**Cobot palletizing cell with infeed conveyor**

**Who needs it and why**
- Packing halls with one case packer, where a person now stacks cartons by hand.
- The cell takes cartons from the packer and builds full pallets. People walk up to it, so there is no fence.

**Goals**
- Two pallet places; one pallet is changed while the other is filled.
- 6 cartons a minute.
- Sixteen cartons to a layer with no overhang, stacked to 2.0 m including the pallet.

**It must fit**
- Cartons 294 × 194 × 255 mm, up to 7.5 kg, arriving 830 mm above the floor, narrow end first.
- EUR pallets, 1200 × 800 × 144 mm, put in and taken out from the rear.
- Tool flange to ISO 9409-1-50-4-M6, for customers' own tools.
- Hall supplies: 230 V single phase, at most 1,100 W; air at 6 bar.

**Limits**
- Floor space 3.5 × 3.0 m with both pallets in place.
- Under 400 kg without pallets and cartons.
- Moved between lines by fork-lift, forks 100 × 40 mm.
- Dusty hall with some splashing: IP54.
- Gaps that close must respect ISO 13854 for fingers and hands.
- People may touch the moving arm, so contact forces must be safe.

**Volume and maker**
- 40 cells a year.
- The maker is a builder of special machines. This volume carries no moulds or dies, and the deburring tumbler takes pieces up to 300 mm only.

---

**Where the arm has to reach**

I start with the pallet. Sixteen cartons fit as two rows of six and one row of four. The row of six leaves (1200 − 6 × 194) / 5 = 7.2 mm between cartons. I plan on 7 mm, and that gap will govern the gripper.

Two pallets on one side of the arm would put the farthest corner more than 1.6 m away. So the arm stands between them, its axis 280 mm from each pallet. With the tool flange 109 mm off the carton's centre, the corner carton of a row of six puts the flange 1,039 mm from the base axis, or 1,153 mm if the gripper is turned the other way. In an outer row of four it is 1,015 or 1,207 mm, and there I use only the first.

Seven layers reach 144 + 7 × 255 = 1,929 mm. The gripper is 236 mm high and the wrist axis lies 117 mm above the flange. The wrist therefore works from 752 mm above the floor, on the bottom layer, to about 2,560 mm when a carton passes 25 mm over the finished top layer.

I give the arm links of 613 and 572 mm. On a fixed column at the best height, the wrist would be 905 mm above or below the shoulder, and the flange would reach only about 900 mm out. That misses the far corner, so the arm needs a lift.

For 1,153 mm, the shoulder must travel between about 1,354 and 1,960 mm. A single stage could just do it, but more stroke also makes it taller when retracted, so the elbow would be nearly straight at both ends. I take two stages of 450 mm. The shoulder then runs from 1,141 to 2,041 mm.

**The pillar**

Three square aluminium tubes, 220, 160 and 100 mm with 8 mm walls, nest in each other. Each moving tube carries two size 15 rails on one face. Their carriages hang on a plate screwed to the tube outside. Raw extruded faces are too uneven to guide on, so rail seats and plate lands are milled.

Fully stretched, the arm puts about 300 N m on the pillar. The carriages of the upper stage stand 106 mm apart, in pairs: 300 / 0.106 / 2 = 1.4 kN each. The base joint's peak of 430 N m also twists the pillar, over rails 66 mm apart: 430 / 0.066 / 2 = 3.3 kN more. The carriages are rated at 7.8 kN.

A two-stage ball screw raises the arm 20 mm a turn. Some 57 kg on the top stage needs 560 N × 0.020 / 2π = 1.8 N m; the gearmotor gives 11 N m and has a brake. At 80 mm/s a layer's 255 mm takes 3.2 s of a 10 s cycle, so the pillar moves together with the arm.

**A gripper for a 7 mm gap**

Vacuum cups would need no gap, but would hang 7.5 kg from the taped top flaps. I grip the sides. Two moving jaws would each need room, so one side is a fixed steel blade that stands in the gap, and only the jaw on the free side moves. The carton is lowered 25 mm clear of its neighbour and then moved up to it.

The blade is 4 mm thick, tapering to 2 mm at its tip, 150 mm below the carton's top. I estimate that blade, rubber and bending together take 4.5 of the 7 mm. Aluminium of the same section would bend three times as far.

A 25 mm cylinder with a 10 mm rod pulls 412 mm² × 0.6 MPa = 247 N. With an assumed friction of 0.5 on two faces, that holds 247 N against the carton's 74 N. Check valves keep the grip if air fails, and below 4.5 bar no carton is picked up.

**Six joints in three sizes**

I allow 5 kg for the gripper, so the flange carries 12.5 kg. At full stretch with the load outermost, that is 12.5 × 9.81 × 1.41 = 173 N m at the shoulder. I estimate 125 N m more for the arm itself, about 300 in all. The elbow sees about 140 N m and wrist 1 about 30. That leaves shoulder and elbow a tenth or less on estimated masses, so the arm's parts must be weighed before release.

| Joint | Motor, lasting | × 100 × 0.75 | Rated |
|---|---|---|---|
| Base, shoulder | 4.6 N m | 345 N m | 330 N m |
| Elbow | 2.0 N m | 150 N m | 150 N m |
| Wrists | 0.8 N m | 60 N m | 55 N m |

The table rates the motors only; the gears' mean torque and life over a work cycle are still to be worked out. The gears are strain wave units of 100:1 with a crossed roller bearing. A planetary gear would bring backlash and would be harder to make hollow, and I want the power and data leads inside. The brake is a pin that drops between the spokes of a wheel. The wheel slips at 4.5 N m in the large joints, so a stop doesn't shear the pin. Holding the shoulder takes about 3 N m there.

At 40 cells, housings are sand-cast in A356. Gear, seal and front-bearing seats are bored in one chucking from the output end, because the wave generator must run true to the gear. Caps are printed in PA12. Link tubes are 6061, bored at the ends and bonded on turned collars, with a pin to set their angle while the glue cures.

**Base and pallet guides**

Two 180 × 80 × 5 mm steel tubes take the forks from the rear, with 170 × 70 mm inside. The lift's gearmotor, 90 mm wide, hangs in the 140 mm between them. Two solid cross bars lie beneath. Their slanted ends guide the pallets, so no separate rails are needed.

The levelling feet stand 205 mm from the centreline, and I don't count on the light floor rails that reach out beyond them. About 260 kg without the track resists tipping with 260 × 9.81 × 0.205 = 520 N m, against 300 N m from the arm. That leaves little for an emergency stop, so the bars have holes for M10 floor anchors. These must be set before the arm runs, and their pull is still to be worked out. Deck and tubes are too long for the tumbler, so their edges are broken separately by 0.4 mm. The jaw, 345 mm high, and some other long pieces, such as the pillar's tubes and the cabinet's mounting panel, need this too, but are still drawn with square edges.

**Bringing the carton in**

A belt would need a motor and guarding at its drums. A wheel track falling 2.5° needs neither, as long as rolling resistance stays under 4.4 % of the weight, which filled cartons must show. A 7.5 kg carton that runs the whole way arrives at about 1 m/s, so two rubber buffers stop it. The side guides stand 210 mm apart and end 308 mm before the low end, which leaves the jaw and blade room beside the carton at the stop. The track is slotted aluminium profile, sawn and screwed.

**Leads, assembly and service**

An energy chain takes the robot cable and air tubes up the pillar. The air goes on in a hose outside the arm. That hose limits base and wrist 3 to half a turn each way, and wrists 1 and 2 to a quarter.

Each rotor set is built on the bench, where the shaft can stand on the press. The base is welded, then come deck, pillar, controls, arm from the foot outward, gripper, hose and track. A joint comes off once its leads are loosened from the drive board under its cap, and its rubber bands and radial screws are taken off.

**Check against the brief**

- Two pallets, sixteen a layer: met. Both places are open to the rear. Changing one pallet while the other is filled isn't shown; it hangs on the scanner named below. No overhang: missed. The layer measures 1,199 × 796 mm, so only 0.5 mm is left at each end and 2 mm at each side, and the pallet itself can stand a few millimetres off. So the arm must feel for each new pallet's ends and sides with the jaw, which hangs lower than the blade, and centre the layer on them, by a routine still to be written; whether 0.5 mm then suffices is to be tested. A pallet more than 1 mm short gives overhang even so, and a thinner blade for smaller gaps has to be worked out.
- 2.0 m stack: met for reach, with seven layers at 1,929 mm. The path past the stack is still to be tested.
- 7.5 kg cartons: not shown yet. I estimate gripper, tubes and carton at 12.48 of 12.5 kg. Nothing can be added to the gripper without taking it off the carton, so it must be weighed, and lightened.
- 6 a minute: to be tested.
- Infeed at 830 mm: met; the first wheels stand at 831 mm, and the swivel feet can lower them.
- Tool flange: met for screws, pin hole, recess and outer pilot. With the play of the arm's other pilots the last would measure 62.9 mm, about 0.05 mm under the standard's lower limit, so it is turned to 63 h8. The recess is bored to 31.5 H7.
- Floor space: met, about 3.1 × 2.7 m.
- Mass: estimated at 300 kg. Even a sixth more stays under 400 kg.
- Forks: met for size. The pendant's bracket stands out some 200 mm over them at the rear, so the lift itself is to be tested. First the centre of mass must be worked out, and whether bracket and track have to come off.
- 1,100 W: to be tested. Arm 720 W, lift about 170 W and 24 V loads 120 W make 1,010 W before supply losses. The supplies can well lose more than the 8 % this leaves, so the controller must cap the arm's power. Controller and power supplies all run on 230 V single phase.
- Air at 6 bar: met; even 4.5 bar gives 412 mm² × 0.45 MPa = 185 N of grip, against the carton's 74 N.
- IP54: arm and cabinet are designed for it, to be tested, above all at the felt wipers in the arm's running gaps. Missed at the pillar, which has felt wipers only, and at the controller, which has air slots. Gripper and track are open, so the valve, reed switch, photo-eye and stop station on them are bought to IP65. The pillar needs a bellows, its folded height to be worked out, and the controller a closed case, whose heat is to be checked. The pallet sensors, limit switches, lift gearmotor, pressure switch, dump valve, signal lamp and pendant stand in the open too, and have no rating yet: missed there until they are bought to at least IP54.
- ISO 13854: met at the pillar's collars, which stay more than 100 mm below the top plate, screw heads included. Missed at the gripper: the frame ends 35 mm short of the jaw shut on a carton, and 25 mm short when it shuts empty, but a finger between jaw and carton is caught. So is one between the cylinder and the nut on its rod, which close to 18 mm on a carton and to 8 mm empty. The arm's links nearly meet at full fold, so a hand can be caught there too. A valve on the mast must keep the jaw at low pressure until a switch finds it at the carton; that pressure and the switch's place are to be worked out. A light guard must keep fingers away from the cylinder's nut; its weight is to be worked out too, as the gripper has only 20 g left. The 4.5 bar must then be measured behind that valve, before the carton is lifted. The elbow must fold no further than the nearest cartons need, an angle still to be worked out, and as a hand's 100 mm can't be kept close to the joint, touch-sensitive covers there must stop the arm.
- Contact forces: missed as long as nothing slows the arm near people. The thin blade is the worst thing to be touched by, so its edges are ground to a radius of 1 mm, half the tip's thickness, before it is painted. A safety scanner must slow the arm near people to a speed measured as safe, which costs cycle time. Where it stands, and whether one can see past both pallets, is to be worked out.

The model that follows doesn't have the bellows, the controller's closed case, the IP54 rating of the other open electrical parts, the jaw's low-pressure valve and switch, the pressure switch behind that valve, the guard at the jaw's cylinder, the elbow's closer limit and covers, the broken edges of the jaw and the other long pieces, the lighter gripper, the thinner blade, the search for the pallet, the cap on the arm's power, or the scanner yet. I won't release it until all of them are made.

design.py (build123d, millimetres) builds the pieces and their assembly, and ends with product, the parts list, where each made piece names the folder of its shop programs. Its other words: bodies: what moves as one, the first standing still; joins: how the copies of a body hold; joints: a tree, each at 0 in the pose drawn; stops: copies that meet at the end of a range; couples: gears, screws, belts and cables; cables: drawn only; order: each copy with the way it comes from, and how far; show: about six seconds of the product at work; beside: lies by the product; yearly: how many are made in a year; spec: the ratings, loads, sizes and flows of such a product; drives: what moves each axis; tools: tool points with their payload; tolerances: datums, sizes and fits that matter, by piece. Part 1 of 5:

FILE: design.py
"""Two-pallet carton palletizer: a six-axis cobot on a telescopic pillar, with side clamp and gravity roller track."""
import functools
import math
from types import SimpleNamespace
from typing import NamedTuple

from build123d import *


# ---- Pose
ARM_X, ARM_Y = 532, 280                     # axis of pillar and base joint
UPPER_ARM_RISE, FOREARM_FALL = 71.5, 36.5   # degrees from level
LIFT_POSE, LIFT_STROKE = 8, 900

# ---- Arm links
SHOULDER_HEIGHT, UPPER_ARM, FOREARM = 180.7, 612.7, 571.55
ELBOW_OFFSET, WRIST_1_OFFSET, WRIST_2_OFFSET, TOOL_OFFSET = 136.7, 134.85, 119.85, 116.55

# ---- Joint modules. z runs from the output seam to the cap, the branch points along +x. Sizes inside the barrel
LARGE = SimpleNamespace(
    name="Large", r=74.5, axis=85, branch=91, top=175, rim=151, band=14, cap_edge=7, cap_screws=6,
    socket_r=67.5, spigot_wall=9, coupling=(5, 14, 12),                      # screws: size, length, count
    gear_size=32, gear_z=(6, 28, 60), bearing_r=70, race_r=54, spline_r=55, cup_r=41, wave_width=14,
    gear_screws=(5, 30, 12), gear_circle=63.5, flange_screws=(6, 20, 8), flange_circle=45, flange_floor=-2, pilot_r=26,
    web=(62, 75), ball="6807", ball_r=(17.5, 23.5), shaft_bore_r=12, tube_r=11, clip=(1.5, 16.5),
    bore_clip=(1.75, 24.75, 3.8),           # DIN 472: thickness, radius of its groove, land beyond it
    stator_r=57.5, gap_r=36, stack=(84, 110), end_turns=6, plate_z=119, bay_r=68, plate_screws=(4, 16, 6), plate_circle=62.75,
    star_r=26, window=(32, 122, 146), torque=330, peak=430, speed=120, lead=2,
    motor_torque=(4.6, 5.8), amps=28,       # lasting and peak; the gear passes on 75 % of it
    brake_torque=4.5, brake_grip=900, shim_r=22.5, board="Large drive board", board_r=48,       # the greased brake wheel slips at this torque, under this spring force
    grams=dict(outer=720, inner=640, spline=430, cup=150, wave=260, stator=1080, rotor=350))
MEDIUM = SimpleNamespace(
    name="Medium", r=58, axis=66.2, branch=71.5, top=141, rim=120, band=12, cap_edge=6, cap_screws=4,
    socket_r=50.5, spigot_wall=8, coupling=(4, 12, 10),
    gear_size=25, gear_z=(5, 22, 48), bearing_r=53, race_r=41.5, spline_r=42.5, cup_r=32, wave_width=12,
    gear_screws=(4, 20, 12), gear_circle=48, flange_screws=(5, 16, 8), flange_circle=34, flange_floor=-2, pilot_r=20,
    web=(49, 61), ball="6805", ball_r=(12.5, 18.5), shaft_bore_r=9, tube_r=8, clip=(1.2, 11.95), bore_clip=(1.5, 19.5, 3),
    stator_r=42.5, gap_r=26, stack=(68, 90), end_turns=5, plate_z=96, bay_r=51, plate_screws=(3, 16, 3), plate_circle=46.7,
    star_r=21, window=(26, 97, 113.5), torque=150, peak=200, speed=180, lead=2,
    motor_torque=(2.0, 2.7), amps=20,
    brake_torque=2.2, brake_grip=600, shim_r=17.5, board=LARGE.board, board_r=LARGE.board_r,
    grams=dict(outer=360, inner=330, spline=230, cup=80, wave=150, stator=500, rotor=150))
SMALL = SimpleNamespace(
    name="Small", r=45, axis=62, branch=WRIST_2_OFFSET - 62, top=121, rim=102.5, band=10, cap_edge=6, cap_screws=3,
    socket_r=38.5, spigot_wall=7, coupling=(3, 10, 8),
    gear_size=20, gear_z=(4, 17, 38), bearing_r=41, race_r=33, spline_r=34, cup_r=25.5, wave_width=10,
    gear_screws=(3, 16, 8), gear_circle=37.5, flange_screws=(4, 12, 6), flange_circle=25, flange_floor=-1, pilot_r=15,
    web=(39, 51), ball="6804", ball_r=(10, 16), shaft_bore_r=7, tube_r=6, clip=(1.2, 9.5), bore_clip=(1.2, 16.85, 2.6),
    stator_r=30, gap_r=18.5, stack=(56, 74), end_turns=4, plate_z=79, bay_r=38.25, plate_screws=(3, 16, 3), plate_circle=34.2,
    star_r=17, window=(22, 80, 96.5), torque=55, peak=100, speed=180, lead=1.5,
    motor_torque=(0.8, 1.35), amps=10,
    brake_torque=0.9, brake_grip=300, shim_r=14, board="Drive board", board_r=36,
    grams=dict(outer=175, inner=165, spline=120, cup=40, wave=80, stator=205, rotor=65))
SIZES = (LARGE, MEDIUM, SMALL)
WRIST_2_BRANCH = WRIST_1_OFFSET - SMALL.axis
GEAR_RATIO, ELBOW_FOLD = 100, 165
SEAM, BAND_DEPTH, BRANCH_UNDER, BLEND = 1, 2.2, 0.6, 4      # running gap; band seat and branch below the barrel's radius
BAND_STRETCH, BAND_PROUD = 0.02, 0.2
RIM_SLANT, GASKET, CAP_WALL, CAP_TAPER, CAP_CROWN, CAP_SEAT = 10, 1, 2.5, 2.5, 1, 4
CAP_SCREW_INSET, CAP_BOSS_R, CAP_NOTCH, CAP_LIP = 3.4, 5, 6.4, 0.6
FOAM, FELT = 1.5, 1.5                                       # free thickness of the cap's gasket and of the wiper in the running gap
CAST_STOCK, BARREL_WALL, SLEEVE_UNDER = 2.5, 7, 3
SLIP, BOND, GRIP, LEAD_IN = 0.05, 0.03, 0.04, 0.5           # a side: play of pilots, play of bonded seats, grip of pegs; chamfer
SHAFT_GRIP, BEARING_PLAY = 0.006, 0.008                     # a side: k5 shafts, the H7 seat in which the front outer ring slides
CENTRING = 0.01                                             # a side: play of the seats that centre gear, end plate, rear bearing and wave generator
RING_GRIP = (0.015, 0.01)                                   # a side: the encoder rings on the shaft and on the cable tube
BALL_WIDTH, BALL_INNER, SHAFT_SHOULDER, BEARING_LIP = 7, 1.9, 1.75, 1.5
SEAL_STEP, SEAL_WIDTH = 1.5, 4                              # the shaft seal's seat is this much wider than the bearing's, a side
CLIP_PLAY, CLIP_LAND, HUB_WALL = 0.1, 1.85, 3               # a groove is this much wider than its circlip, which stands this far out of it
BUSH_GRIP, JOURNAL = 0.015, 0.03                            # a side: the bronze bush in the shaft; what is ground off the cable tube to run in it
PILOT_LENGTH, ORING_CORD, ORING_DEPTH, ORING_GROOVE = 7, 2, 1.5, 2.7
NOSE_STEP, NOSE_FLAT, TUBE_WALL, TUBE_START, BUSH_LENGTH, LINER = 1, 0.7, 1, 1, 8, 0.5
END_PLATE, STAR, SPOKE, ENCODER_RING, RING_GAP = 9, 3, 5, 4, 0.5
WAVE_WASHER, BRAKE_SHIM = (2, 3.2), 0.5                     # fitted and free height; a shim of 0.3 to 0.8 sets the slipping torque
FLANGE_DOWEL = (4, 8)
SOLENOID_ANGLE, READER_ANGLE, LEAD_ANGLE, LEAD_HOLE, GROMMET_BORE = 120, 240, 162, 6, 4.4
BLOCK, BLOCK_START, BLOCK_PITCH = (12, 22, 10), 7, 15       # footprint of solenoid and encoder head
PIN_R, PIN_HEIGHT = 2.5, 3.2
STANDOFF, STANDOFF_CIRCLE = 18, 32
BOARD_HOLE_R, BOARD, BOARD_NOTCH = 6.5, 1.6, (8, 5, -20)    # the notch passes the harness: radius, depth, angle
TERMINALS, TERMINAL_HEIGHT = dict(plus=(21.5, -2), minus=(21.5, -12.5)), 3      # M3 screw terminals, each for the ring lugs in and out
PLUGS = dict(data_in=(24.5, 7.5), data_out=(21.8, -21.1), brake=(2, 30), encoder=(2, -30))      # both data sockets are on top
PLUG_HEIGHT = 7.3                                           # JST GH, top entry, with its plug in
MOTOR_PADS = {"Drive board": (-27.6, 10, 2.5, 1.2), "Large drive board": (-33.2, 12, 3.5, 1.9)}      # the middle one, their pitch and their holes

# ---- Foot, tubes, elbow, tool flange
FOOT_HEIGHT = SHOULDER_HEIGHT - LARGE.axis
FOOT_R, FOOT_RIM, FOOT_CONE, FOOT_CIRCLE, FOOT_LUG, FOOT_POCKET, FOOT_BLEND = 95, 24, 78, 85, 14, 18, 12
FOOT_BORE, FOOT_SOCKET_Z, FOOT_SLOT = (72, 63), 13, (10, 8, 11)
UPPER_TUBE, FORE_TUBE, TENON = (55, 4, 180), (42.5, 3, 0), 25    # radius, wall, side of the pins
TUBE_BORING, GLUE_LINE, CLOCK_PIN = 0.5, 0.1, 12         # the tubes' ends are bored true; a pin this far from each end clocks the collar
ELBOW_LEG, ELBOW_WALL = ELBOW_OFFSET - MEDIUM.axis, 5.4
ELBOW_BEND = ELBOW_LEG - MEDIUM.band
COLLARS = {"Shoulder collar": (LARGE, UPPER_TUBE, 7, 40), "Upper elbow collar": (MEDIUM, UPPER_TUBE, 3, 20),
           "Lower elbow collar": (MEDIUM, FORE_TUBE, 7, 34), "Wrist collar": (SMALL, FORE_TUBE, 3, 20)}   # joint, tube, land, flare
COLLAR_NECK, COLLAR_BLENDS = 8, (5, 20)                 # the flare's cone ends this far short of the tube; its blends into the land and into the tube
UPPER_SPAN, FORE_SPAN = UPPER_ARM - LARGE.branch - MEDIUM.branch, FOREARM - ELBOW_LEG - SMALL.branch
UPPER_TUBE_LENGTH = UPPER_SPAN - COLLARS["Shoulder collar"][3] - COLLARS["Upper elbow collar"][3]
FORE_TUBE_LENGTH = FORE_SPAN - COLLARS["Lower elbow collar"][3] - COLLARS["Wrist collar"][3]
TOOL_LENGTH, TOOL_BODY, TOOL_SEAM, TOOL_SOCKET_Z = TOOL_OFFSET - SMALL.axis, 48, 35, 23
TOOL_PILOT_R, TOOL_RECESS_R, TOOL_RECESS, TOOL_CIRCLE = 31.5, 15.75, 6.2, 25    # ISO 9409-1-50-4-M6
SENSOR_WEB, SENSOR_BAYS = (12, 16.5), (36, 39.5)            # depths of the web; radii above and below it
SENSOR_R, SENSOR_FLANGE, SENSOR_PILOT, SENSOR_CIRCLES = 28, (38, 5), (12, 2), (21, 33)      # screws at its top and in its flange
HOSE_LOOP = [(10, 370, 1684), (205, 395, 1890), (380, 420, 1930), (510, 440, 1810)]      # over the elbow, from the forearm's clamp
HOSE_SWAG = [(450, 533, 1440), (273, 560, 1307), (66, 495, 1212), (122, 300, 1155), (165, 150, 1061)]
HOSE_CLAMPS = {"Upper": (379, 75), "Forearm": (405, -60)}      # along the link, and the angle of the eye
HOSE, STRAP_WIDTH, STRAP_WALL, STRAP_GAP, STRAP_EAR, STRAP_EYE = 28, 26, 8, 1, 10, 32
HOSE_RIB, PILLAR_EYE = (0.5, 3), (-58, 10, 32)      # the rib lies in a groove of the corrugated hose; place, foot and screws of the pillar's eye

# ---- Side clamp: z = 0 on the carton's top. The near jaw closes along y against a fixed blade, which fits the gap between two cartons on the pallet
CARTON, CARTON_GAP = (294, 194, 255), 7
CARTON_FLAP, CARTON_SEAM = 95, (3, 2)                                # depth of the top flap on each end; width and depth of the seams
CLAMP_HEIGHT, FLANGE_ASIDE, FLANGE_RECESS = 236, 109, 2
FRAME_WIDTH, TOP_PLATE, TOP_PLATE_Y, SIDE_PLATE, SIDE_HALF, SIDE_EAR = 84, 10, (-95, 150), 3, (45, 95), 120
RAIL, RAIL_X, RAIL_Y, RAIL_PITCH, RAIL_HEAD_Z = (15, 144, 10), 25.5, 4, 40, 5.5      # size 15 miniature rail
CARRIAGE, CARRIAGE_Y, CARRIAGE_HOLES = (32, 42, 16), (-17, 43), (25, 20)
JAW_WIDTH, JAW_Z, JAW_STEP_Z, JAW_HEAD, JAW_BLADE, JAW_CORNER = 180, (-252, 93), -55, 8, 5, 8
JAW_POCKET_X, JAW_POCKET_WIDTH, JAW_POCKET_ROWS = 55, 60, ((67, 42), (-12, 76), (-133, 94))      # two columns in its inner face; each row's centre and height
JAW_END_POCKET, JAW_POCKET_FLOOR, JAW_POCKET_CORNER = (0, -207, 116, 44), 2, 7      # between the lowest screws: centre and size; floor and corner of all
PAD, PAD_PLATE, PAD_WIDTH, PAD_Z = 3, 4, 148, (-246, -68)
PAD_WINDOW = (0, -193, 104, 66)                                      # below the blade's tip
# The steel blade thins toward its tip by as much as the grip bends it, so that, loaded, it takes 4.5 of the 7 between two cartons.
BLADE, BLADE_TAPER_Z, BLADE_TIP, BLADE_EDGE = 4, 4, (130, -150), 2   # thickness, start of the taper; width, height and thickness of the tip
FACING, FACING_Z, FACING_INSET = 0.5, (-144, -20), 6
BLADE_POCKETS, BLADE_POCKET = (50, 55, 68, 62), (2.5, 7)             # centres and size; depth and corner
JAW_INSIDE, BLADE_INSIDE = CARTON[1] / 2 + PAD + PAD_PLATE - 0.4, CARTON[1] / 2 + FACING - 0.1      # pad and facing are squeezed
BASE_PLATE_Z, BASE_PLATE_Y = (5, 13), (RAIL_Y - RAIL[1] / 2, BLADE_INSIDE)      # it ends a finger's 25 short of the shut jaw
YOKE, YOKE_FOOT, YOKE_END, YOKE_FILLET, YOKE_WIDTH, YOKE_FORK = 10, 12, 58, 4, FRAME_WIDTH - 2, (18, -30)      # the fork: width, and where its round end begins
JAW_OPEN, JAW_RESERVE = 30, 10                                       # of the reserve, the flexing of jaw and blade takes 5, and a narrow or soft carton 5
CYLINDER_Z, CYLINDER, CYLINDER_HOLES, ROD_R, ROD_OUT = 69, (40, 39 + JAW_OPEN + JAW_RESERVE, 11), 26, 5, 6      # ISO 21287, bore 25
ROD_STUD, ROD_NUT_GAP = 16, 2                                        # the rod's M8 end, and what its lock nut leaves bare of it
COUPLER, COUPLER_FLOAT = (10.5, 30, 14), 1                           # floating joint: radius, length, stud; its play to each side
ANCHOR, ANCHOR_TOP, ANCHOR_TOE, ANCHOR_WINDOW = 15, 86, (30, 52), (66, 45, 24, 28)      # the toe: heights of its tip and root
AIR_ELBOW, SUPPLY_HOLE, SUPPLY_BORE = (50, 36), (0, 48, 22), 18
VALVE, VALVE_Y, VALVE_HOLES = (44, 70, 36), -20, (14, 24)

# ---- Base and pillar
BASE, BASE_X = (1300, 500), -5
CROSS_BAR, CROSS_BAR_Z, CROSS_BAR_X = (80, 60), 22, (35, 1180)
FORK_TUBE, DECK = (180, 80, 5), 12
FRONT_COVER, COVER_NOTCH = (58, 2, 10), (70, 42)      # shuts the fork tubes toward the track: height, thickness, corner; a notch for the leads
COVER_LUG, COVER_SCREW_PITCH = (30, 42, 10), 26       # welded into each tube's mouth
DECK_Z = CROSS_BAR_Z + CROSS_BAR[1] + FORK_TUBE[1] + DECK
PALLET_STOP, STOP_LEAD_IN, FLOOR_ANCHOR = ARM_Y - 1, 12, (-20, 262, 11)      # the bars' ends guide the pallets; place and size of the holes for M10 floor anchors
EDGE_BREAK = 0.4                            # on the cut edges of what is too large or too heavy to be tumbled
DECK_SCREWS_X = (120, 420, 640, 900, 1240)
PILLAR_FOOT, PILLAR_FOOT_HOLES, PILLAR_TOP = (280, 15), 125, (220, 15)
# Stock square tubes: side, from, to. Both rims stay a hand's 100 under the top plate (ISO 13854).
SECTIONS = {"Outer": (220, 0, 638), "Middle": (160, 12, 646), "Inner": (100, 30, 756)}
SECTION_WALL, STAGE_DECK, INNER_DECK_TOP, DECK_SCREW_ASIDE = 8, 15, 105, 12
LIFT_RAIL, LIFT_RAIL_PITCH, LIFT_RAIL_END, LIFT_RAIL_HEAD_Z = (15, 634, 12.5), 60, 20, 7.2      # size 15 profile rail; its first screw from the lower end
LIFT_CARRIAGE, LIFT_CARRIAGE_HOLES, CARRIAGE_MARGINS = (34, 57, 24), 26, (2, 1)      # the carriages keep this far from the raised rail's end and from the rim
# Each stage runs on two rails on one face. Their carriages stand through a notch in the tube round it, and are screwed to a plate on that tube's outside.
GUIDES = {"Middle": ("Outer", 1), "Inner": ("Middle", -1)}      # the tube with the rails: the tube with their carriages, and the side along y
SKIM, RAIL_INSET, FOLLOWER_PLAY = 1.5, 17, 0.5      # depth of all milled seats; rails from the tube's edges; room for the second rail to follow the first
NOTCH_PLAY, CUTTER_CORNER = 2, 10
CARRIAGE_PLATE, CARRIAGE_PLATE_LENGTH = 11.5, {"Outer": 200, "Middle": 460}      # the long one fills the outer collar at every height
PLATE_INSET, PLATE_SCREWS, PLATE_DOWELS = 14, (15, 65, 115, 165, 305, 445), (40, 140)      # from its sides, and down from its upper edge
RIM_COLLAR, RIM_GAP, RIM_FELT = 3, 2, (2.5, 3)      # the collars that close the tubes' mouths, and their gap to the stage; fitted and free thickness of the wipers
RIM_SCREWS = (20, 30)                       # from the middle of the front and back walls, and from the ends of the side walls
SWITCH_LEAD, SWITCH_Y = 3, -45              # the switches trip at least this far before the stops
CHAIN, CHAIN_BEND, CHAIN_OUT, CHAIN_FIXED_Z, CHAIN_LOOP_Z = 24, 75, 26, 620, 140      # energy chain: height, radius, how far off the pillar
CHAIN_END = (56, 6, 15, 22)                 # its end fittings: width and thickness of the foot, height, half the screws' pitch
SCREW_LEAD, SPINDLE_R, SLEEVE_R = 10, 8, 16
LOWER_NUT, UPPER_NUT = (35, 24, 16, 28), (48, 25, 41)    # radii: flange, body, (pilot), screws
UPPER_NUT_FLATS = 80
NUT_FLOAT, SPACER = 2, (5.2, 8, 16.3)       # both ball nuts float this far each way, on spacers that are a little longer than what they pass: bore, outside, length
NUT_SCREW = 5                               # through each spacer
GEARBOX, SERVO, GEARBOX_HOLES, GEARBOX_PILOT_R, GEARBOX_LUG = (90, 80), (60, 160), 36, 30, 16
ARM_Z = DECK_Z + PILLAR_FOOT[1] + SECTIONS["Inner"][2] + PILLAR_TOP[1] + LIFT_POSE

# ---- Slotted profile, 45 series with slot 8
PROFILE, SLOT, LIP, SLOT_FLOOR, CORE = 45, 8.2, 4, 9, 6.8
HOLLOW_WALL = 3.5                           # over the middle hollow of a 45 x 90
FLOOR_RAIL, FLOOR_RAIL_Z, FLOOR_RAIL_SCREWS, PALLET_SENSOR, RAIL_FOOT = 1335, 57, (50, 200), 680, 1280
FRAME_TOP, FRAME_X, FRAME_Y = 850, (22.5, 317.5), (162.5, 400)
MAST_X, MAST_TOP = 1245, 1150
CABINET, CABINET_AT, CABINET_CORNER, CABINET_WALL = (296, 232, 650), (143, 259), 24, 5
PANEL, DIN_RAIL, DIN_Z = (220, 520, 2), 200, (-130, 130)
CONTROLLER, CONTROLLER_X = (460, 254, 449), 940
PENDANT, PENDANT_TILT, BRACKET = (231, 300, 50), 25, (90, 200, 5)
CRADLE, PENDANT_PEGS = (250, 4), ((40, 170), (-108, 108))    # width and start of the bracket's sloping leg; four shoulder screws in it
PEG_SHOULDER, PEG_HEAD, PEG_THREAD = (8, 4), (13, 3.1), 7    # DIN 923 M6
KEYHOLE = (10, 3, 8)                                         # slide, wall and depth of the keyholes in the pendant's back
LAMP = (12, 150, 19, 220)
AIR_UNIT, AIR_UNIT_Z = (70, 70, 150), 700                    # on the mast
AIR_BODY, SHUT_OFF, SWITCH_PORT = (-45, 5), (17, 12, 15), (-24, 18)      # its body along the mast; its shut-off knob aside, radius, height; its pressure switch aside and out
LEAST_BAR = 4.5                                              # the pressure switch opens below this

# ---- Roller track: x = 0 at its low end, z = 0 on top of its beams
TRACK_X, TRACK_Z, TRACK_FALL, TRACK_LENGTH, TRACK_GAUGE = -75, 678, 2.5, 1500, 255
LEGS = {"Short leg": (-75, 530), "Long leg": (-1415, 590)}    # place, length
LOW_RAIL_Z, FOOT_PLATE = -590, 12
BARS_X, BAR_LENGTH, POST_Y, POST, END_POST = (-1215, -805, -330, -22.5), 382, 158, 146, 120
POST_SHIFT = 10                             # the guide posts can be set this far in or out
WHEEL_PITCH, WHEEL_R, GUIDE_WHEEL_R, CHANNEL, RAIL_NUT = 36, 13, 10.5, 35, 9
FLOW_RAIL, FLOW_RAIL_Y, FLOW_AXLE = (-1500, -8), 58, 31
GUIDE_RAIL, GUIDE_Z, GUIDE_AXLE = (-1500, -308), 131, 20
GUIDE_FLARE = (5, 8)                        # so many wheels at the entry stand splayed by this angle
STOP_STATION, STOP_STATION_X = (70, 70, 55), -1440      # the second emergency stop
STOP_PLATE, STOP_TONGUE, STOP_Z = (355, 28, 8), (190, 80), 82
BUMPER, BUMPER_AT = (25, 17), (55, 46)
REFLECTOR, BEAM_Z = (42, 8), 133            # the light barrier between the end posts
TIE = (120, 60, 6, 40)
END_CAP = 4

# ---- What it works on
PALLET, PALLET_GAP = (1200, 800, 144), 2 * ARM_Y
WAITING_CARTON_X = -484

# ---- Fasteners; sockets and sensors as thread, its length, body radius, body length
BARRELS = {"Base connector": (16, 24, 9, 36), "Tool socket": (8, 10, 5, 18), "Limit switch": (12, 28.5, 6, 22), "Pallet sensor": (12, 44, 6, 22), "Photo-eye": (12, 44, 6, 22),
           "Pressure switch": (10, 9, 10, 40)}
PITCH = {3: 0.5, 4: 0.7, 5: 0.8, 6: 1, 8: 1.25, 10: 1.5, 12: 1.75, 16: 2}
FINE_PITCH = {8: 1, 10: 1, 12: 1, 16: 1.5}        # of sockets, air fittings and sensors (IEC 60947-5-2)
CLEAR = {3: 3.4, 4: 4.5, 5: 5.5, 6: 6.6, 8: 9, 10: 11}
TAP_DRILL = {3: 2.5, 4: 3.3, 5: 4.2, 6: 5, 8: 6.8, 10: 8.5, 12: 10.2, 16: 14}
CAP_HEAD = {3: (5.5, 2.5), 4: (7, 3), 5: (8.5, 4), 6: (10, 5), 8: (13, 6), 10: (16, 8)}    # ISO 4762: head, key
BUTTON_HEAD = {3: (5.7, 2), 4: (7.6, 2.5), 5: (9.5, 3), 8: (14, 5)}                        # ISO 7380
NUTS = {"Nut M4": (4, 7, 3.2), "Nut M6": (6, 10, 5.2), "Lock nut M5": (5, 8, 4.7),         # ISO 4032, 10511, 4035: thread, across flats, height
        "Thin nut M8": (8, 13, 4), "Thin nut M12": (12, 18, 6), "Thin nut M16": (16, 24, 8)}
WIDE_WASHER, EXTRA_WIDE_WASHER = (6.4, 18, 1.6), (5.5, 18, 2)                              # ISO 7093, ISO 7094
SUNK_KEY, SINK = {3: 2, 4: 2.5, 5: 3, 6: 4, 8: 5}, 0.25                                    # ISO 10642; heads lie this far under the face

UP = (Align.CENTER, Align.CENTER, Align.MIN)
DOWN = (Align.CENTER, Align.CENTER, Align.MAX)
FLIP = Rot(180, 0, 0)
TO_X, TO_MINUS_X, TO_Y, TO_MINUS_Y = Rot(0, 90, 0), Rot(0, -90, 0), Rot(-90, 0, 0), Rot(90, 0, 0)   # where z then points


# ================================================================ features
class Holes(NamedTuple):
    """A pattern of holes. Each place lies on the face, with z pointing out of the metal."""
    kind: str       # drill, ream, sunk (countersunk for that screw), tap (blind), thread (tapped through), fine (the same, with a fine pitch), port (tapped in an extruded core)
    d: float
    depth: float
    at: list


def holes(*patterns):
    for kind, d, depth, at in patterns:
        over = 0.3      # the tool starts above the face
        with Locations(*[place * Pos(0, 0, over) for place in at]):
            Cylinder((CLEAR[d] if kind == "sunk" else d) / 2, depth + over, align=DOWN, mode=Mode.SUBTRACT)
            if kind == "tap":
                Cylinder(TAP_DRILL[d] / 2, depth + 3 * PITCH[d] + over, align=DOWN, mode=Mode.SUBTRACT)
            if kind == "sunk":
                mouth = 1.12 * d + SINK + over
                Cone(d / 2, mouth, mouth - d / 2, align=DOWN, mode=Mode.SUBTRACT)


def circle_of(r, count, z, start=0.0, way=Location()):
    return [Rot(0, 0, start + 360 * k / count) * Pos(r, 0, z) * way for k in range(count)]


def grid_of(xs, ys, z, way=Location()):
    return [Pos(x, y, z) * way for x in xs for y in ys]


def both(v):
    return (-v, v)


class Blend(NamedTuple):
    """A rounded corner of an outline."""
    u: float
    v: float
    radius: float


def chamfered(points):
    """A closed outline in which a corner (u, v, c) is cut back by c. A blend is left as its corner."""
    out = []
    for k, p in enumerate(points):
        if len(p) == 2 or isinstance(p, Blend):
            out.append(p[:2])
            continue
        for q in (points[k - 1], points[(k + 1) % len(points)]):
            share = p[2] / math.dist(p[:2], q[:2])
            out.append((p[0] + (q[0] - p[0]) * share, p[1] + (q[1] - p[1]) * share))
    return out


def outline(points, plane=Plane.XY):
    with BuildSketch(plane) as sketch:
        with BuildLine():
            Polyline(*chamfered(points), close=True)
        make_face()
        for p in points:
            if isinstance(p, Blend):
                fillet(sketch.vertices().sort_by_distance(p[:2])[0], p.radius)
    return sketch.sketch


def turned(points, mode=Mode.ADD):
    """Revolves a half section of (r, z) about z."""
    revolve(outline(points, Plane.XZ), Axis.Z, mode=mode)


def ring(r0, r1, z0, z1, edge=0):
    return [p + (edge,) if edge else p for p in ((r0, z0), (r1, z0), (r1, z1), (r0, z1))]


def block(xs, ys, zs, mode=Mode.ADD):
    with Locations((sum(xs) / 2, sum(ys) / 2, sum(zs) / 2)):
        Box(abs(xs[1] - xs[0]), abs(ys[1] - ys[0]), abs(zs[1] - zs[0]), mode=mode)


def rod(at, r, length, mode=Mode.ADD):
    with Locations(*(at if isinstance(at, list) else [at])):
        Cylinder(r, length, align=UP, mode=mode)


def break_edges(builder, axis):
    """Chamfers all edges of the first and the last face along this axis."""
    faces = builder.faces().sort_by(axis)
    chamfer(faces[0].edges() + faces[-1].edges(), EDGE_BREAK)


def make_ring(r0, r1, z0, z1, edge=0):
    with BuildPart() as part:
        turned(ring(r0, r1, z0, z1, edge))
    return part.part


# ================================================================ standard parts
def hex_socket(key, top, depth):
    with BuildSketch(Plane.XY.offset(top)) as socket:
        RegularPolygon(key / 2, 6, major_radius=False)
    extrude(socket.sketch, -depth, mode=Mode.SUBTRACT)


def shank(d, length):
    return [(0, -length), (d / 2, -length, 0.1 * d)]


def make_cap_screw(d, length):
    head, key = CAP_HEAD[d]
    with BuildPart() as screw:
        turned([*shank(d, length), (d / 2, 0), (head / 2, 0), (head / 2, d, 0.09 * d), (0, d)])
        hex_socket(key, d, 0.55 * d)
    return screw.part


def make_button_screw(d, length):
    head, key = BUTTON_HEAD[d]
    with BuildPart() as screw:
        turned([*shank(d, length), (d / 2, 0), (head / 2, 0), (head / 2, 0.1 * d), (0.42 * head, 0.3 * d), (0.62 * key, 0.55 * d), (0, 0.55 * d)])
        hex_socket(key, 0.55 * d, 0.35 * d)
    return screw.part


def make_countersunk_screw(d, length):
    with BuildPart() as screw:
        turned([*shank(d, length), (d / 2, -0.62 * d), (1.12 * d, 0), (0, 0)])
        hex_socket(SUNK_KEY[d], 0, 0.44 * d)
    return screw.part


def make_nut(name):
    d, across, height = NUTS[name]
    with BuildPart() as nut:
        with BuildSketch():
            RegularPolygon(across / 2, 6, major_radius=False)
            Circle(d / 2, mode=Mode.SUBTRACT)
        extrude(amount=height)
        if name.startswith("Lock"):
            turned(ring(d / 2, 0.46 * across, height, height + 0.3 * d))
    return nut.part


def make_washer(bore, outside, thickness):
    return make_ring(bore / 2, outside / 2, 0, thickness)


def make_grommet(bore, hole, wall, lip):
    """A collar above the wall, a barb below it."""
    r = hole / 2
    with BuildPart() as grommet:
        turned([(bore / 2, -wall - lip), (r - 0.1, -wall - lip), (r + 0.4, -wall), (r, -wall), (r, 0), (r + 1.2 * lip, 0), (r + 1.2 * lip, lip), (bore / 2, lip)])
    return grommet.part


def make_dowel(d, length):
    with BuildPart() as pin:
        turned([(0, 0), (d / 2, 0, 0.1 * d), (d / 2, length, 0.1 * d), (0, length)])
    return pin.part


def make_barrel(d, inside, body_r, length):
    """A threaded socket, sensor or fitting: thread below z = 0, hexagon and body above."""
    with BuildPart() as part:
        turned([(0, 0), (body_r, 0), (body_r, length, 0.8), (0, length)])
        rod(FLIP, d / 2, inside)
        with BuildSketch():
            RegularPolygon(body_r + 0.5, 6, major_radius=False)
        extrude(amount=0.3 * d)
    return part.part


# ================================================================ joint modules
def branch_frame(s, reach=None):
    """The branch's socket: z = 0 on its end face, z pointing away from the barrel."""
    return Pos(reach or s.branch, 0, s.axis) * TO_X


def rim_plane(s, lift=0.0):
    return Plane(Pos(0, 0, s.rim) * Rot(0, -RIM_SLANT, 0) * Pos(0, 0, lift))


def rear(s):
    """Heights behind the motor."""
    plate = s.plate_z + END_PLATE
    clip_1 = s.plate_z + BALL_WIDTH
    star = clip_1 + s.clip[0] + WAVE_WASHER[0]
    clip_2 = star + STAR + BRAKE_SHIM
    motor_ring = clip_2 + s.clip[0] + RING_GAP
    output_ring = motor_ring + ENCODER_RING + RING_GAP
    return SimpleNamespace(plate=plate, clip_1=clip_1, star=star, clip_2=clip_2, motor_ring=motor_ring, shaft_end=motor_ring + ENCODER_RING,
                           output_ring=output_ring, tube_end=output_ring + ENCODER_RING, board=plate + STANDOFF)


def coupling_places(s, r, frame=Location()):
    count = s.coupling[2]
    return [frame * at for at in circle_of(r, count, -s.band / 2, 180 / count, TO_X)]


def socket_holes(s, frame=Location()):
    return Holes("sunk", s.coupling[0], s.r - BAND_DEPTH - s.socket_r + 1, coupling_places(s, s.r - BAND_DEPTH, frame))


def spigot_holes(s):
    return Holes("thread", s.coupling[0], s.spigot_wall + 0.5, coupling_places(s, s.socket_r))


def socket_cut(s, frame):
    """Bore for the next piece's spigot, seat for the band, and the ring of radial screws."""
    bore = [(0, -s.band), (s.socket_r, -s.band), (s.socket_r, -LEAD_IN), (s.socket_r + LEAD_IN, 0), (0, 0)]
    for section in (bore, ring(s.r - BAND_DEPTH, s.r + 8, -s.band, 0)):
        revolve(outline(section, Plane(frame * TO_MINUS_Y)), Axis(frame), mode=Mode.SUBTRACT)
    holes(socket_holes(s, frame))


def cap_screw_places(s, lift=0.0):
    """On the slanted rim, parallel to the barrel."""
    flat = circle_of(s.r - CAP_SCREW_INSET, s.cap_screws, 0, 180 / s.cap_screws)
    return [Pos(0, 0, s.rim + at.position.X * math.tan(math.radians(RIM_SLANT)) + lift) * at for at in flat]


def housing_holes(s):
    d, length, count = s.gear_screws
    plate_d, plate_length, plate_count = s.plate_screws
    return SimpleNamespace(
        gear=Holes("tap", d, gear_screw_seat(s) + length - s.gear_z[1] + 1.5 * PITCH[d], circle_of(s.gear_circle, count, s.gear_z[1], 180 / count, FLIP)),
        plate=Holes("tap", plate_d, plate_length - END_PLATE + 1.5, circle_of(s.plate_circle, plate_count, s.plate_z, 90)),
        cap=Holes("tap", 3, 9, cap_screw_places(s, 0.5)))


def gear_screw_seat(s):
    return s.gear_z[0] + s.gear_screws[0] + 0.5


def housing_bores(s):
    """Machined steps as (radius, floor), from the output end and from the cap end. The seats of gear, seal and front bearing all open toward the output end, and are bored in line."""
    front = [(s.bearing_r + CENTRING, s.gear_z[1]), (s.spline_r + 0.5, s.web[0]), (s.ball_r[1] + SEAL_STEP, s.web[0] + SEAL_WIDTH), (s.ball_r[1] + BEARING_PLAY, s.web[1])]
    back = [(s.bay_r, s.plate_z), (s.stator_r + BOND, s.stack[0]), (s.stator_r - 1.5, s.web[1])]
    return front, back


def housing_relief(s):
    """A cored groove round the gear, behind its screws."""
    return s.r - BARREL_WALL, s.gear_z[1] + housing_holes(s).gear.depth + 2 * s.gear_screws[0] - 2, s.web[0] - CAST_STOCK


def housing_skin(s, reach, stock=0.0):
    """Barrel and branch, blended where they meet."""
    with BuildPart() as skin:
        rod(Pos(0, 0, SEAM - stock), s.r, s.rim + s.r * math.tan(math.radians(RIM_SLANT)) + 2 * stock - SEAM + 1)
        skin.part = skin.part.rotate(Axis.Z, 180)
        rod(Pos(0, 0, s.axis) * TO_X, s.r - BRANCH_UNDER, reach + stock)
        fillet([e for e in skin.edges() if e.geom_type not in (GeomType.LINE, GeomType.CIRCLE)], BLEND)
    return skin.part


def branch_pocket(s, reach):
    """The cored hollow of the branch, and the window through which the harness reaches the board."""
    width, z0, z1 = s.window
    with BuildPart() as pocket:
        rod(Pos(0.62 * s.r, 0, s.axis) * TO_X, s.socket_r - CAST_STOCK, reach - 0.62 * s.r)
        rod(Location(), s.r - SLEEVE_UNDER, s.top, Mode.SUBTRACT)
        with BuildSketch(Plane.YZ.offset(s.bay_r - 8)):
            with Locations((0, (z0 + z1) / 2)):
                SlotOverall(width, z1 - z0)
        extrude(amount=s.r - s.bay_r + 9)
    return pocket.part


def make_housing(s, reach=None):
    reach = reach or s.branch
    front, back = housing_bores(s)
    relief_r, relief_from, relief_to = housing_relief(s)
    inside = [(0, 0), (front[0][0] + LEAD_IN, 0), (front[0][0] + LEAD_IN, SEAM), (front[0][0], SEAM + LEAD_IN), front[0], (front[1][0], front[0][1]),
              (front[1][0], relief_from), (relief_r, relief_from, 2), (relief_r, relief_to, 2), (front[1][0], relief_to), front[1],
              (front[2][0], front[1][1], LEAD_IN), front[2], (front[3][0], front[2][1]), (*front[3], LEAD_IN)]
    steps = back[::-1]
    for (r, floor), top in zip(steps, [z for _, z in steps[1:]] + [s.top]):
        inside += [(r, floor), (r, top, LEAD_IN) if top == s.plate_z else (r, top)]
    with BuildPart() as housing:
        add(housing_skin(s, reach))
        split(bisect_by=rim_plane(s), keep=Keep.BOTTOM)
        turned([*inside, (0, s.top)], Mode.SUBTRACT)
        add(branch_pocket(s, reach), mode=Mode.SUBTRACT)
        socket_cut(s, branch_frame(s, reach))
        holes(*vars(housing_holes(s)).values())
    return housing.part


def cap_section(s, wall=0.0):
    low = s.rim - s.r * math.tan(math.radians(RIM_SLANT)) - 2
    edge_r, top = s.r - CAP_TAPER - wall, s.top - wall
    with BuildSketch(Plane.XZ) as section:
        with BuildLine():
            Polyline((0, top), (0, low), (s.r - wall, low), (edge_r, top - CAP_CROWN))
            TangentArc((0, top), (edge_r, top - CAP_CROWN), tangent=(1, 0))
        make_face()
        fillet(section.vertices().group_by(Axis.Y)[-2], s.cap_edge - wall)
    return section.sketch


def make_cap(s):
    seats = cap_screw_places(s, GASKET + CAP_SEAT)
    with BuildPart() as room:
        revolve(cap_section(s, CAP_WALL), Axis.Z)
        rod([Pos(0, 0, -20) * at for at in seats], CAP_BOSS_R, 80, Mode.SUBTRACT)
    with BuildPart() as cap:
        rod(Location(), s.r + CAP_LIP, s.top)       # the lip round its mouth
        split(bisect_by=rim_plane(s, GASKET + CAP_SEAT + 0.7), keep=Keep.BOTTOM)
        revolve(cap_section(s), Axis.Z)
        add(room.part, mode=Mode.SUBTRACT)
        split(bisect_by=rim_plane(s, GASKET))
        for at in seats:    # a notch for each screw head
            with BuildSketch(Plane(at)):
                with Locations((5, 0)):
                    SlotCenterToCenter(10, CAP_NOTCH)
            extrude(amount=60, mode=Mode.SUBTRACT)
        holes(Holes("drill", CLEAR[3], CAP_SEAT + 2, seats))
    return cap.part


def make_cap_gasket(s):
    stretch = 1 / math.cos(math.radians(RIM_SLANT))
    with BuildPart() as gasket:
        with BuildSketch():
            for r, mode in ((s.r + CAP_LIP, Mode.ADD), (s.bay_r, Mode.SUBTRACT)):
                SlotOverall(2 * r * stretch, 2 * r, mode=mode)
            with Locations(*[(at.position.X * stretch + 0.1, at.position.Y) for at in cap_screw_places(s)]):
                Circle(1.8, mode=Mode.SUBTRACT)
        extrude(amount=FOAM)
    return gasket.part


def make_wiper(s):
    """Closes the running gap between a housing and the socket that turns against it."""
    return make_ring(s.bearing_r + LEAD_IN, s.r, 0, FELT)


def band_radii(s):
    """The bore is made under the seat's size, so that the rubber grips."""
    return round((s.r - BAND_DEPTH) * (1 - BAND_STRETCH), 1), s.r + BAND_PROUD


def make_band(s):
    return make_ring(*band_radii(s), -s.band, 0)


def spigot(s):
    """Outside of a spigot, from its inner edge to the shoulder on which the socket seats."""
    end, r = 0.5 - s.band, s.socket_r - SLIP
    return [(s.socket_r - s.spigot_wall, end, 0.3), (r, end, LEAD_IN), (r, 0)]


def output_flange_profile(s):
    face, collar_r, bore_r = s.gear_z[0], s.bearing_r - 0.5, s.tube_r - TUBE_WALL
    return [*spigot(s), (collar_r, 0), (collar_r, face - 0.6, 0.3), (s.race_r - 1, face - 0.6), (s.race_r - 1, face), (s.pilot_r - SLIP, face),
            (s.pilot_r - SLIP, face + PILOT_LENGTH, LEAD_IN), (s.tube_r + BOND, face + PILOT_LENGTH, LEAD_IN), (s.tube_r + BOND, TUBE_START),
            (bore_r, TUBE_START), (bore_r, s.flange_floor, 1), (s.socket_r - s.spigot_wall, s.flange_floor)]


def oring_groove(s):
    z = s.gear_z[0] + (PILOT_LENGTH - ORING_GROOVE) / 2
    return s.pilot_r - ORING_DEPTH, z, z + ORING_GROOVE


def flange_holes(s):
    d, _, count = s.flange_screws
    face = s.gear_z[0]
    return SimpleNamespace(screws=Holes("drill", CLEAR[d], face - s.flange_floor, circle_of(s.flange_circle, count, face, 180 / count)),
                           dowel=Holes("ream", FLANGE_DOWEL[0], face - s.flange_floor, [Pos(s.flange_circle, 0, face)]))


def make_output_flange(s):
    root, z0, z1 = oring_groove(s)
    with BuildPart() as flange:
        turned(output_flange_profile(s))
        turned(ring(root, s.pilot_r + 1, z0, z1), Mode.SUBTRACT)
        holes(*vars(flange_holes(s)).values(), spigot_holes(s))
    return flange.part


def make_oring(s):
    with BuildPart() as oring:
        Torus(s.pilot_r - ORING_DEPTH + ORING_CORD / 2, ORING_CORD / 2)
    return oring.part


def journal_start(s):
    return rear(s).shaft_end - BUSH_LENGTH - 2


def make_cable_tube(s):
    """Its far end is ground, for the bush and the output encoder's ring."""
    with BuildPart() as tube:
        turned(ring(s.tube_r - TUBE_WALL, s.tube_r, TUBE_START, rear(s).tube_end))
        turned(ring(s.tube_r - JOURNAL, s.tube_r + 1, journal_start(s), rear(s).tube_end), Mode.SUBTRACT)
    return tube.part


def make_cable_liner(s):
    r = s.tube_r - TUBE_WALL - BOND
    return make_ring(r - LINER, r, s.flange_floor - 1, rear(s).tube_end + 1, 0.15)


def input_shaft_profile(s, grinding_stock=0.0):
    r, z, nose_end = s.ball_r[0] + SHAFT_GRIP + grinding_stock, rear(s), s.gear_z[2]
    nose, seat, start = s.ball_r[0] - NOSE_STEP + grinding_stock, s.ball_r[0] + SHAFT_SHOULDER, nose_end - s.wave_width
    return [(s.shaft_bore_r, start), (nose, start, 0.4), (nose, nose_end), (r, nose_end, 0.4), (r, s.web[1]), (seat, s.web[1]),
            (seat, s.web[1] + 1.5), (seat + 1.5, s.web[1] + 1.5), (seat + 1.5, s.stack[0]), (seat, s.stack[0]), (seat, s.plate_z, 0.3), (r, s.plate_z),
            (r, z.shaft_end, 0.4), (s.shaft_bore_r + 0.5, z.shaft_end, 0.3), (s.shaft_bore_r + 0.5, z.shaft_end - BUSH_LENGTH), (s.shaft_bore_r, z.shaft_end - BUSH_LENGTH)]


def clip_grooves(s):
    """DIN 471 grooves: root radius, from, to."""
    z = rear(s)
    return [(s.clip[1], height - CLIP_PLAY, height + s.clip[0]) for height in (z.clip_1, z.clip_2)]


def nose_flat(s):
    return s.ball_r[0] - NOSE_STEP - NOSE_FLAT


def make_input_shaft(s):
    with BuildPart() as shaft:
        turned(input_shaft_profile(s))
        for root, z0, z1 in clip_grooves(s):
            turned(ring(root, s.ball_r[0] + 1, z0, z1), Mode.SUBTRACT)
        block((nose_flat(s), s.r), both(s.r), (0, s.gear_z[2]), Mode.SUBTRACT)     # the flat drives the wave generator
    return shaft.part


def end_plate_profile(s):
    """It holds the fixed bearing, which takes the gear's thrust both ways: against the lip, and against a circlip in the hub."""
    z0, z1, seat, pilot = s.plate_z, s.plate_z + END_PLATE, s.ball_r[1] + CENTRING, s.bay_r - CENTRING
    hub, mouth, floor, lip = s.ball_r[1] + HUB_WALL, bore_clip_groove(s)[1] - s.bore_clip[2], z0 + BALL_WIDTH, s.ball_r[1] - BEARING_LIP
    return [(seat, mouth, LEAD_IN), (hub, mouth, LEAD_IN), (hub, z0), (pilot, z0, LEAD_IN), (pilot, z1, LEAD_IN), (lip, z1), (lip, floor), (seat, floor)]


def bore_clip_groove(s):
    """Root radius, from, to."""
    return s.bore_clip[1], s.plate_z - s.bore_clip[0] - CLIP_PLAY / 2, s.plate_z + CLIP_PLAY / 2


def block_frame(s, angle):
    """Where solenoid and encoder head stand on the end plate: x outward from the brake wheel's tips."""
    return Rot(0, 0, angle) * Pos(s.star_r, 0, rear(s).plate)


def block_screws(z):
    return grid_of([BLOCK_START + BLOCK[0] / 2], both(BLOCK_PITCH / 2), z)


def lead_radius(s):
    return (s.gap_r + s.stator_r) / 2


def end_plate_holes(s):
    d, _, count = s.plate_screws
    top = rear(s).plate
    fittings = [block_frame(s, angle) * at for angle in (SOLENOID_ANGLE, READER_ANGLE) for at in block_screws(0)]
    return SimpleNamespace(screws=Holes("drill", CLEAR[d], END_PLATE, circle_of(s.plate_circle, count, top, 90)),
                           fittings=Holes("thread", 3, END_PLATE, fittings + circle_of(STANDOFF_CIRCLE, 3, top, 60)),
                           lead=Holes("drill", LEAD_HOLE, END_PLATE, circle_of(lead_radius(s), 1, top, LEAD_ANGLE)))


def make_end_plate(s):
    with BuildPart() as plate:
        turned(end_plate_profile(s))
        turned(ring(s.ball_r[1] - 1, *bore_clip_groove(s)), Mode.SUBTRACT)
        holes(*vars(end_plate_holes(s)).values())
    return plate.part


def make_brake_wheel(s):
    hub = s.ball_r[0] + 3.5
    with BuildPart() as wheel:
        with BuildSketch() as star:
            Rectangle(2 * s.star_r + 2, SPOKE)
            Rectangle(SPOKE, 2 * s.star_r + 2)
            Circle(s.star_r, mode=Mode.INTERSECT)
            Circle(hub)
            fillet([v for v in star.vertices() if math.hypot(v.X, v.Y) < hub + 0.1], 1.5)
            Circle(s.ball_r[0] + 0.15, mode=Mode.SUBTRACT)
        extrude(amount=STAR)
    return wheel.part


def board_notch(s):
    r, depth, angle = BOARD_NOTCH
    return Rot(0, 0, angle) * Pos(s.board_r + r - depth, 0, 0)


def make_drive_board(s):
    pad_x, pad_y, pitch, hole = MOTOR_PADS[s.board]
    with BuildPart() as board:
        with BuildSketch():
            Circle(s.board_r)
            Circle(BOARD_HOLE_R, mode=Mode.SUBTRACT)
            with Locations(board_notch(s)):
                Circle(BOARD_NOTCH[0], mode=Mode.SUBTRACT)
            with Locations(*circle_of(STANDOFF_CIRCLE, 3, 0, 60), *TERMINALS.values()):
                Circle(1.6, mode=Mode.SUBTRACT)
            with Locations([(pad_x, pad_y + pitch * k) for k in (-1, 0, 1)]):
                Circle(hole / 2, mode=Mode.SUBTRACT)
        extrude(amount=BOARD)
    return board.part


def race(s, play):
    """The vee of the crossed rollers."""
    z0, z1, _ = s.gear_z
    mid, vee = (z0 + z1) / 2, 0.1 * (z1 - z0)
    return [(s.race_r + play, z0), (s.race_r + play, mid - vee), (s.race_r + play - vee, mid), (s.race_r + play, mid + vee), (s.race_r + play, z1)]


def make_bearing_outer_ring(s):
    z0, z1, _ = s.gear_z
    d, _, count = s.gear_screws
    at = circle_of(s.gear_circle, count, z0, 180 / count, FLIP)
    with BuildPart() as outer:
        turned([*race(s, 0.05), (s.bearing_r, z1, LEAD_IN), (s.bearing_r, z0, LEAD_IN)])
        holes(Holes("drill", CLEAR[d], z1 - z0, at), Holes("drill", CAP_HEAD[d][0] + 0.5, gear_screw_seat(s) - z0, at))
    return outer.part


def inner_ring_threads(s):
    d, length, count = s.flange_screws
    return Holes("drill", d, s.flange_floor + length - s.gear_z[0] + 2, circle_of(s.flange_circle, count, s.gear_z[0], 180 / count, FLIP))


def make_bearing_inner_ring(s):
    z0, z1, _ = s.gear_z
    with BuildPart() as inner:
        turned([*race(s, 0)[:-1], (s.race_r, z1 - 0.5), (s.pilot_r, z1 - 0.5), (s.pilot_r, z0, 0.8)])
        holes(inner_ring_threads(s), Holes("drill", FLANGE_DOWEL[0], FLANGE_DOWEL[1] / 2, [Pos(s.flange_circle, 0, z0) * FLIP]))
    return inner.part


def make_circular_spline(s):
    _, z1, z2 = s.gear_z
    teeth = z2 - s.wave_width
    with BuildPart() as spline:
        turned([(s.spline_r - 4, z1), (s.spline_r, z1), (s.spline_r, z2, LEAD_IN), (s.cup_r + 0.1, z2), (s.cup_r + 0.1, teeth), (s.spline_r - 4, teeth - 3)])
    return spline.part

def make_flexspline(s):
    _, z1, z2 = s.gear_z
    bore, boss, floor = s.tube_r + 2, s.pilot_r + 5, z1 + 2
    with BuildPart() as cup:
        turned([(bore, z1 - 0.5), (boss, z1 - 0.5), (boss, floor), (s.cup_r, floor, 0.8), (s.cup_r, z2), (s.cup_r - 0.8, z2),
                (s.cup_r - 0.8, floor + 0.8, 0.4), (boss, floor + 0.8), (boss, floor + 3), (bore, floor + 3)])
    return cup.part


def make_wave_generator(s):
    z1 = s.gear_z[2]
    z0, bore = z1 - s.wave_width, s.ball_r[0] - NOSE_STEP + CENTRING
    with BuildPart() as plug:
        turned(ring(bore, s.cup_r - 0.85, z0, z1, LEAD_IN))
        block((nose_flat(s) + BOND, bore + 1), both(6), (z0, z1 - LEAD_IN))
        turned(ring(s.cup_r - 5.5, s.cup_r - 2.5, z1 - 2, z1), Mode.SUBTRACT)
    return plug.part


def make_stator(s):
    z0, z1 = s.stack
    a, b = s.gap_r + 1.5, s.stator_r - 2.5
    with BuildPart() as stator:
        turned(ring(s.gap_r, s.stator_r, z0, z1, 0.3))
        turned(ring(a, b, z0 - s.end_turns + 0.3, z1 + s.end_turns - 0.3, 2))
    return stator.part


def make_rotor(s):
    return make_ring(s.ball_r[0] + SHAFT_SHOULDER + BOND, s.gap_r - 0.5, *s.stack, 0.3)


def ball_track(s, play):
    r, mid, ball = s.ball_r[0] + BALL_INNER + play, BALL_WIDTH / 2, 1.5
    return [(r, 0, 0.3), (r, mid - ball), (r + ball, mid), (r, mid + ball), (r, BALL_WIDTH, 0.3)]


def make_ball_ring(s, r, play):
    with BuildPart() as ball_ring:
        turned([*ball_track(s, play), (r, BALL_WIDTH, 0.3), (r, 0, 0.3)])
    return ball_ring.part


def make_ball_inner_ring(s):
    return make_ball_ring(s, s.ball_r[0], 0)


def make_ball_outer_ring(s):
    return make_ball_ring(s, s.ball_r[1], 0.05)


def make_shaft_seal(s):
    r0, r1, z0, z1 = s.ball_r[0], s.ball_r[1] + SEAL_STEP + 0.1, s.web[0], s.web[0] + SEAL_WIDTH
    with BuildPart() as seal:
        turned([(r1 - 1.2, z0), (r1, z0), (r1, z1, 0.3), (r0 + 1, z1), (r0, z0 + 1), (r0 + 1, z0 + 0.5), (r0 + 1.8, z1 - 1.2), (r1 - 1.2, z1 - 1.2)])
    return seal.part


def make_tube_bush(s):
    """Pressed in, its bore closes to the nominal size, and leaves the journal 0.06 of play."""
    end = rear(s).shaft_end
    return make_ring(s.tube_r + BUSH_GRIP, s.shaft_bore_r + 0.5 + BUSH_GRIP, end - BUSH_LENGTH, end, 0.3)


def make_split_ring(r0, r1, thickness, gap):
    with BuildPart() as clip:
        turned(ring(r0, r1, 0, thickness))
        block((0, r1 + 1), both(gap / 2), (0, thickness), Mode.SUBTRACT)
    return clip.part


def make_circlip(s):
    return make_split_ring(s.clip[1], s.ball_r[0] + CLIP_LAND, s.clip[0], 3)


def make_bore_circlip(s):
    return make_split_ring(s.ball_r[1] - CLIP_LAND, s.bore_clip[1], s.bore_clip[0], 10)


def make_wave_washer(s):
    return make_ring(s.ball_r[0] + 0.2, s.ball_r[0] + 3.2, 0, WAVE_WASHER[0])


def make_brake_shim(s):
    return make_ring(s.ball_r[0] + 0.05, s.shim_r, 0, BRAKE_SHIM)


def make_motor_encoder_ring(s):
    return make_ring(s.ball_r[0] + SHAFT_GRIP - RING_GRIP[0], s.star_r - 1, 0, ENCODER_RING, 0.3)


def make_output_encoder_ring(s):
    return make_ring(s.tube_r - JOURNAL - RING_GRIP[1], s.star_r - 1, 0, ENCODER_RING, 0.3)


def device_block():
    block((BLOCK_START, BLOCK_START + BLOCK[0]), both(BLOCK[1] / 2), (0, BLOCK[2]))
    holes(Holes("drill", CLEAR[3], BLOCK[2], block_screws(BLOCK[2])))


def pin_axis(x):
    return Pos(x, 0, PIN_HEIGHT) * TO_X


def make_brake_solenoid():
    with BuildPart() as solenoid:
        device_block()
        rod(pin_axis(BLOCK_START), PIN_R + 0.03, 8, Mode.SUBTRACT)
    return solenoid.part


def make_brake_pin():
    """Drawn back: without current the spring pushes it 3 mm in between the spokes."""
    with BuildPart() as pin:
        rod(pin_axis(0.8), PIN_R, BLOCK_START + 8 - 0.8)
        rod(pin_axis(3), PIN_R + 0.5, 1)
    return pin.part


def make_brake_spring():
    return make_ring(PIN_R + 0.1, PIN_R + 0.5, 0, BLOCK_START - 4)


def make_encoder_head():
    with BuildPart() as head:
        device_block()
        block((-0.4, BLOCK_START + 3), both(4), (6, 15.5))
    return head.part


def standoff_thread():
    return Holes("drill", 3, 8, [Pos(0, 0, STANDOFF)])


def make_standoff():
    with BuildPart() as standoff:
        with BuildSketch():
            RegularPolygon(2.75, 6, major_radius=False)
        extrude(amount=STANDOFF)
        rod(FLIP, 1.5, 6)
        holes(standoff_thread())
    return standoff.part


# ================================================================ foot, tubes, elbow, tool flange
def socket_profile(s, top):
    """A turned socket whose end face lies at top: from the band's shoulder over the end to the bore's floor."""
    return [(s.r, top - s.band), (s.r - BAND_DEPTH, top - s.band), (s.r - BAND_DEPTH, top, 0.3), (s.socket_r, top, LEAD_IN), (s.socket_r, top - s.band)]


def foot_profile():
    return [(FOOT_BORE[0], 0, 1), (FOOT_R, 0, 1), Blend(FOOT_R, FOOT_RIM, FOOT_BLEND), Blend(LARGE.r, FOOT_CONE, FOOT_BLEND), *socket_profile(LARGE, FOOT_HEIGHT),
            (FOOT_BORE[1], FOOT_HEIGHT - LARGE.band), (FOOT_BORE[1], FOOT_CONE - 4), (FOOT_BORE[0], FOOT_CONE - 24)]


def foot_holes():
    return SimpleNamespace(bolts=Holes("drill", 8.5, FOOT_LUG, circle_of(FOOT_CIRCLE, 4, FOOT_LUG, 45)),
                           dowels=Holes("ream", 8, 11, circle_of(FOOT_CIRCLE, 1, 0, 90, FLIP)),
                           connector=Holes("fine", 16, FOOT_R - FOOT_BORE[0] + 1, [Pos(FOOT_R, 0, FOOT_SOCKET_Z) * TO_X]),
                           coupling=socket_holes(LARGE, Pos(0, 0, FOOT_HEIGHT)))


def make_foot():
    with BuildPart() as foot:
        turned(foot_profile())
        with BuildSketch(Plane.XY.offset(FOOT_LUG)):
            with PolarLocations(FOOT_CIRCLE + 10, 4, 45):
                SlotCenterToCenter(20, FOOT_POCKET)
        extrude(amount=FOOT_CONE - FOOT_LUG, mode=Mode.SUBTRACT)
        with BuildSketch():     # the second pin stands in a slot
            with Locations((0, -FOOT_CIRCLE)):
                SlotOverall(FOOT_SLOT[0], FOOT_SLOT[1] + BOND, rotation=90)
        extrude(amount=FOOT_SLOT[2], mode=Mode.SUBTRACT)
        holes(*vars(foot_holes()).values())
    return foot.part


def collar_profile(name):
    s, (r, wall, _), land, flare = COLLARS[name]
    tenon_r, mouth = r - wall + TUBE_BORING - GLUE_LINE, s.socket_r - s.spigot_wall
    bore = min(tenon_r - 3, mouth)
    inside = [(bore, flare - COLLAR_NECK - 3), (mouth, land - 2)] if bore < mouth else []
    cone = [Blend(s.r, land, COLLAR_BLENDS[0]), Blend(r, flare - COLLAR_NECK, COLLAR_BLENDS[1])]
    return [*spigot(s), (s.r, 0, 0.3), *cone, (r, flare), (tenon_r, flare), (tenon_r, flare + TENON, 1), (bore, flare + TENON, 0.5), *inside]


def collar_pin_hole(name):
    """Drilled in one jig with the ring of screws."""
    _, (r, wall, side), _, flare = COLLARS[name]
    tenon_r = r - wall + TUBE_BORING - GLUE_LINE
    return Holes("ream", FLANGE_DOWEL[0], tenon_r - min(p[0] for p in collar_profile(name)) + 1, circle_of(tenon_r, 1, flare + CLOCK_PIN, side, TO_X))


def make_collar(name):
    with BuildPart() as collar:
        turned(collar_profile(name))
        holes(spigot_holes(COLLARS[name][0]), collar_pin_hole(name))
    return collar.part


def link_tube_profile(tube, length):
    r, bore, seat, depth = tube[0], tube[0] - tube[1], tube[0] - tube[1] + TUBE_BORING, TENON + 2
    return [(seat, 0, LEAD_IN), (r, 0), (r, length), (seat, length, LEAD_IN), (seat, length - depth), (bore, length - depth), (bore, depth), (seat, depth)]


def link_pin_holes(tube, length):
    return Holes("ream", FLANGE_DOWEL[0], tube[1] + 1, [circle_of(tube[0], 1, z, tube[2], TO_X)[0] for z in (CLOCK_PIN, length - CLOCK_PIN)])


def make_link_tube(tube, length):
    with BuildPart() as link_tube:
        turned(link_tube_profile(tube, length))
        holes(link_pin_holes(tube, length))
    return link_tube.part


ELBOW_SOCKETS = (Pos(0, 0, -ELBOW_LEG) * FLIP, Pos(ELBOW_LEG, 0, 0) * TO_X)


def elbow_body(r, leg_r, beyond=0.0):
    """A quarter bend between two short legs, one down and one along +x."""
    with BuildPart() as body:
        with BuildSketch(Plane.XY.offset(-ELBOW_BEND)):
            Circle(r)
        revolve(axis=Axis((ELBOW_BEND, 0, -ELBOW_BEND), (0, 1, 0)), revolution_arc=90)
        rod([frame * Pos(0, 0, -MEDIUM.band) for frame in ELBOW_SOCKETS], leg_r, MEDIUM.band + beyond)
    return body.part
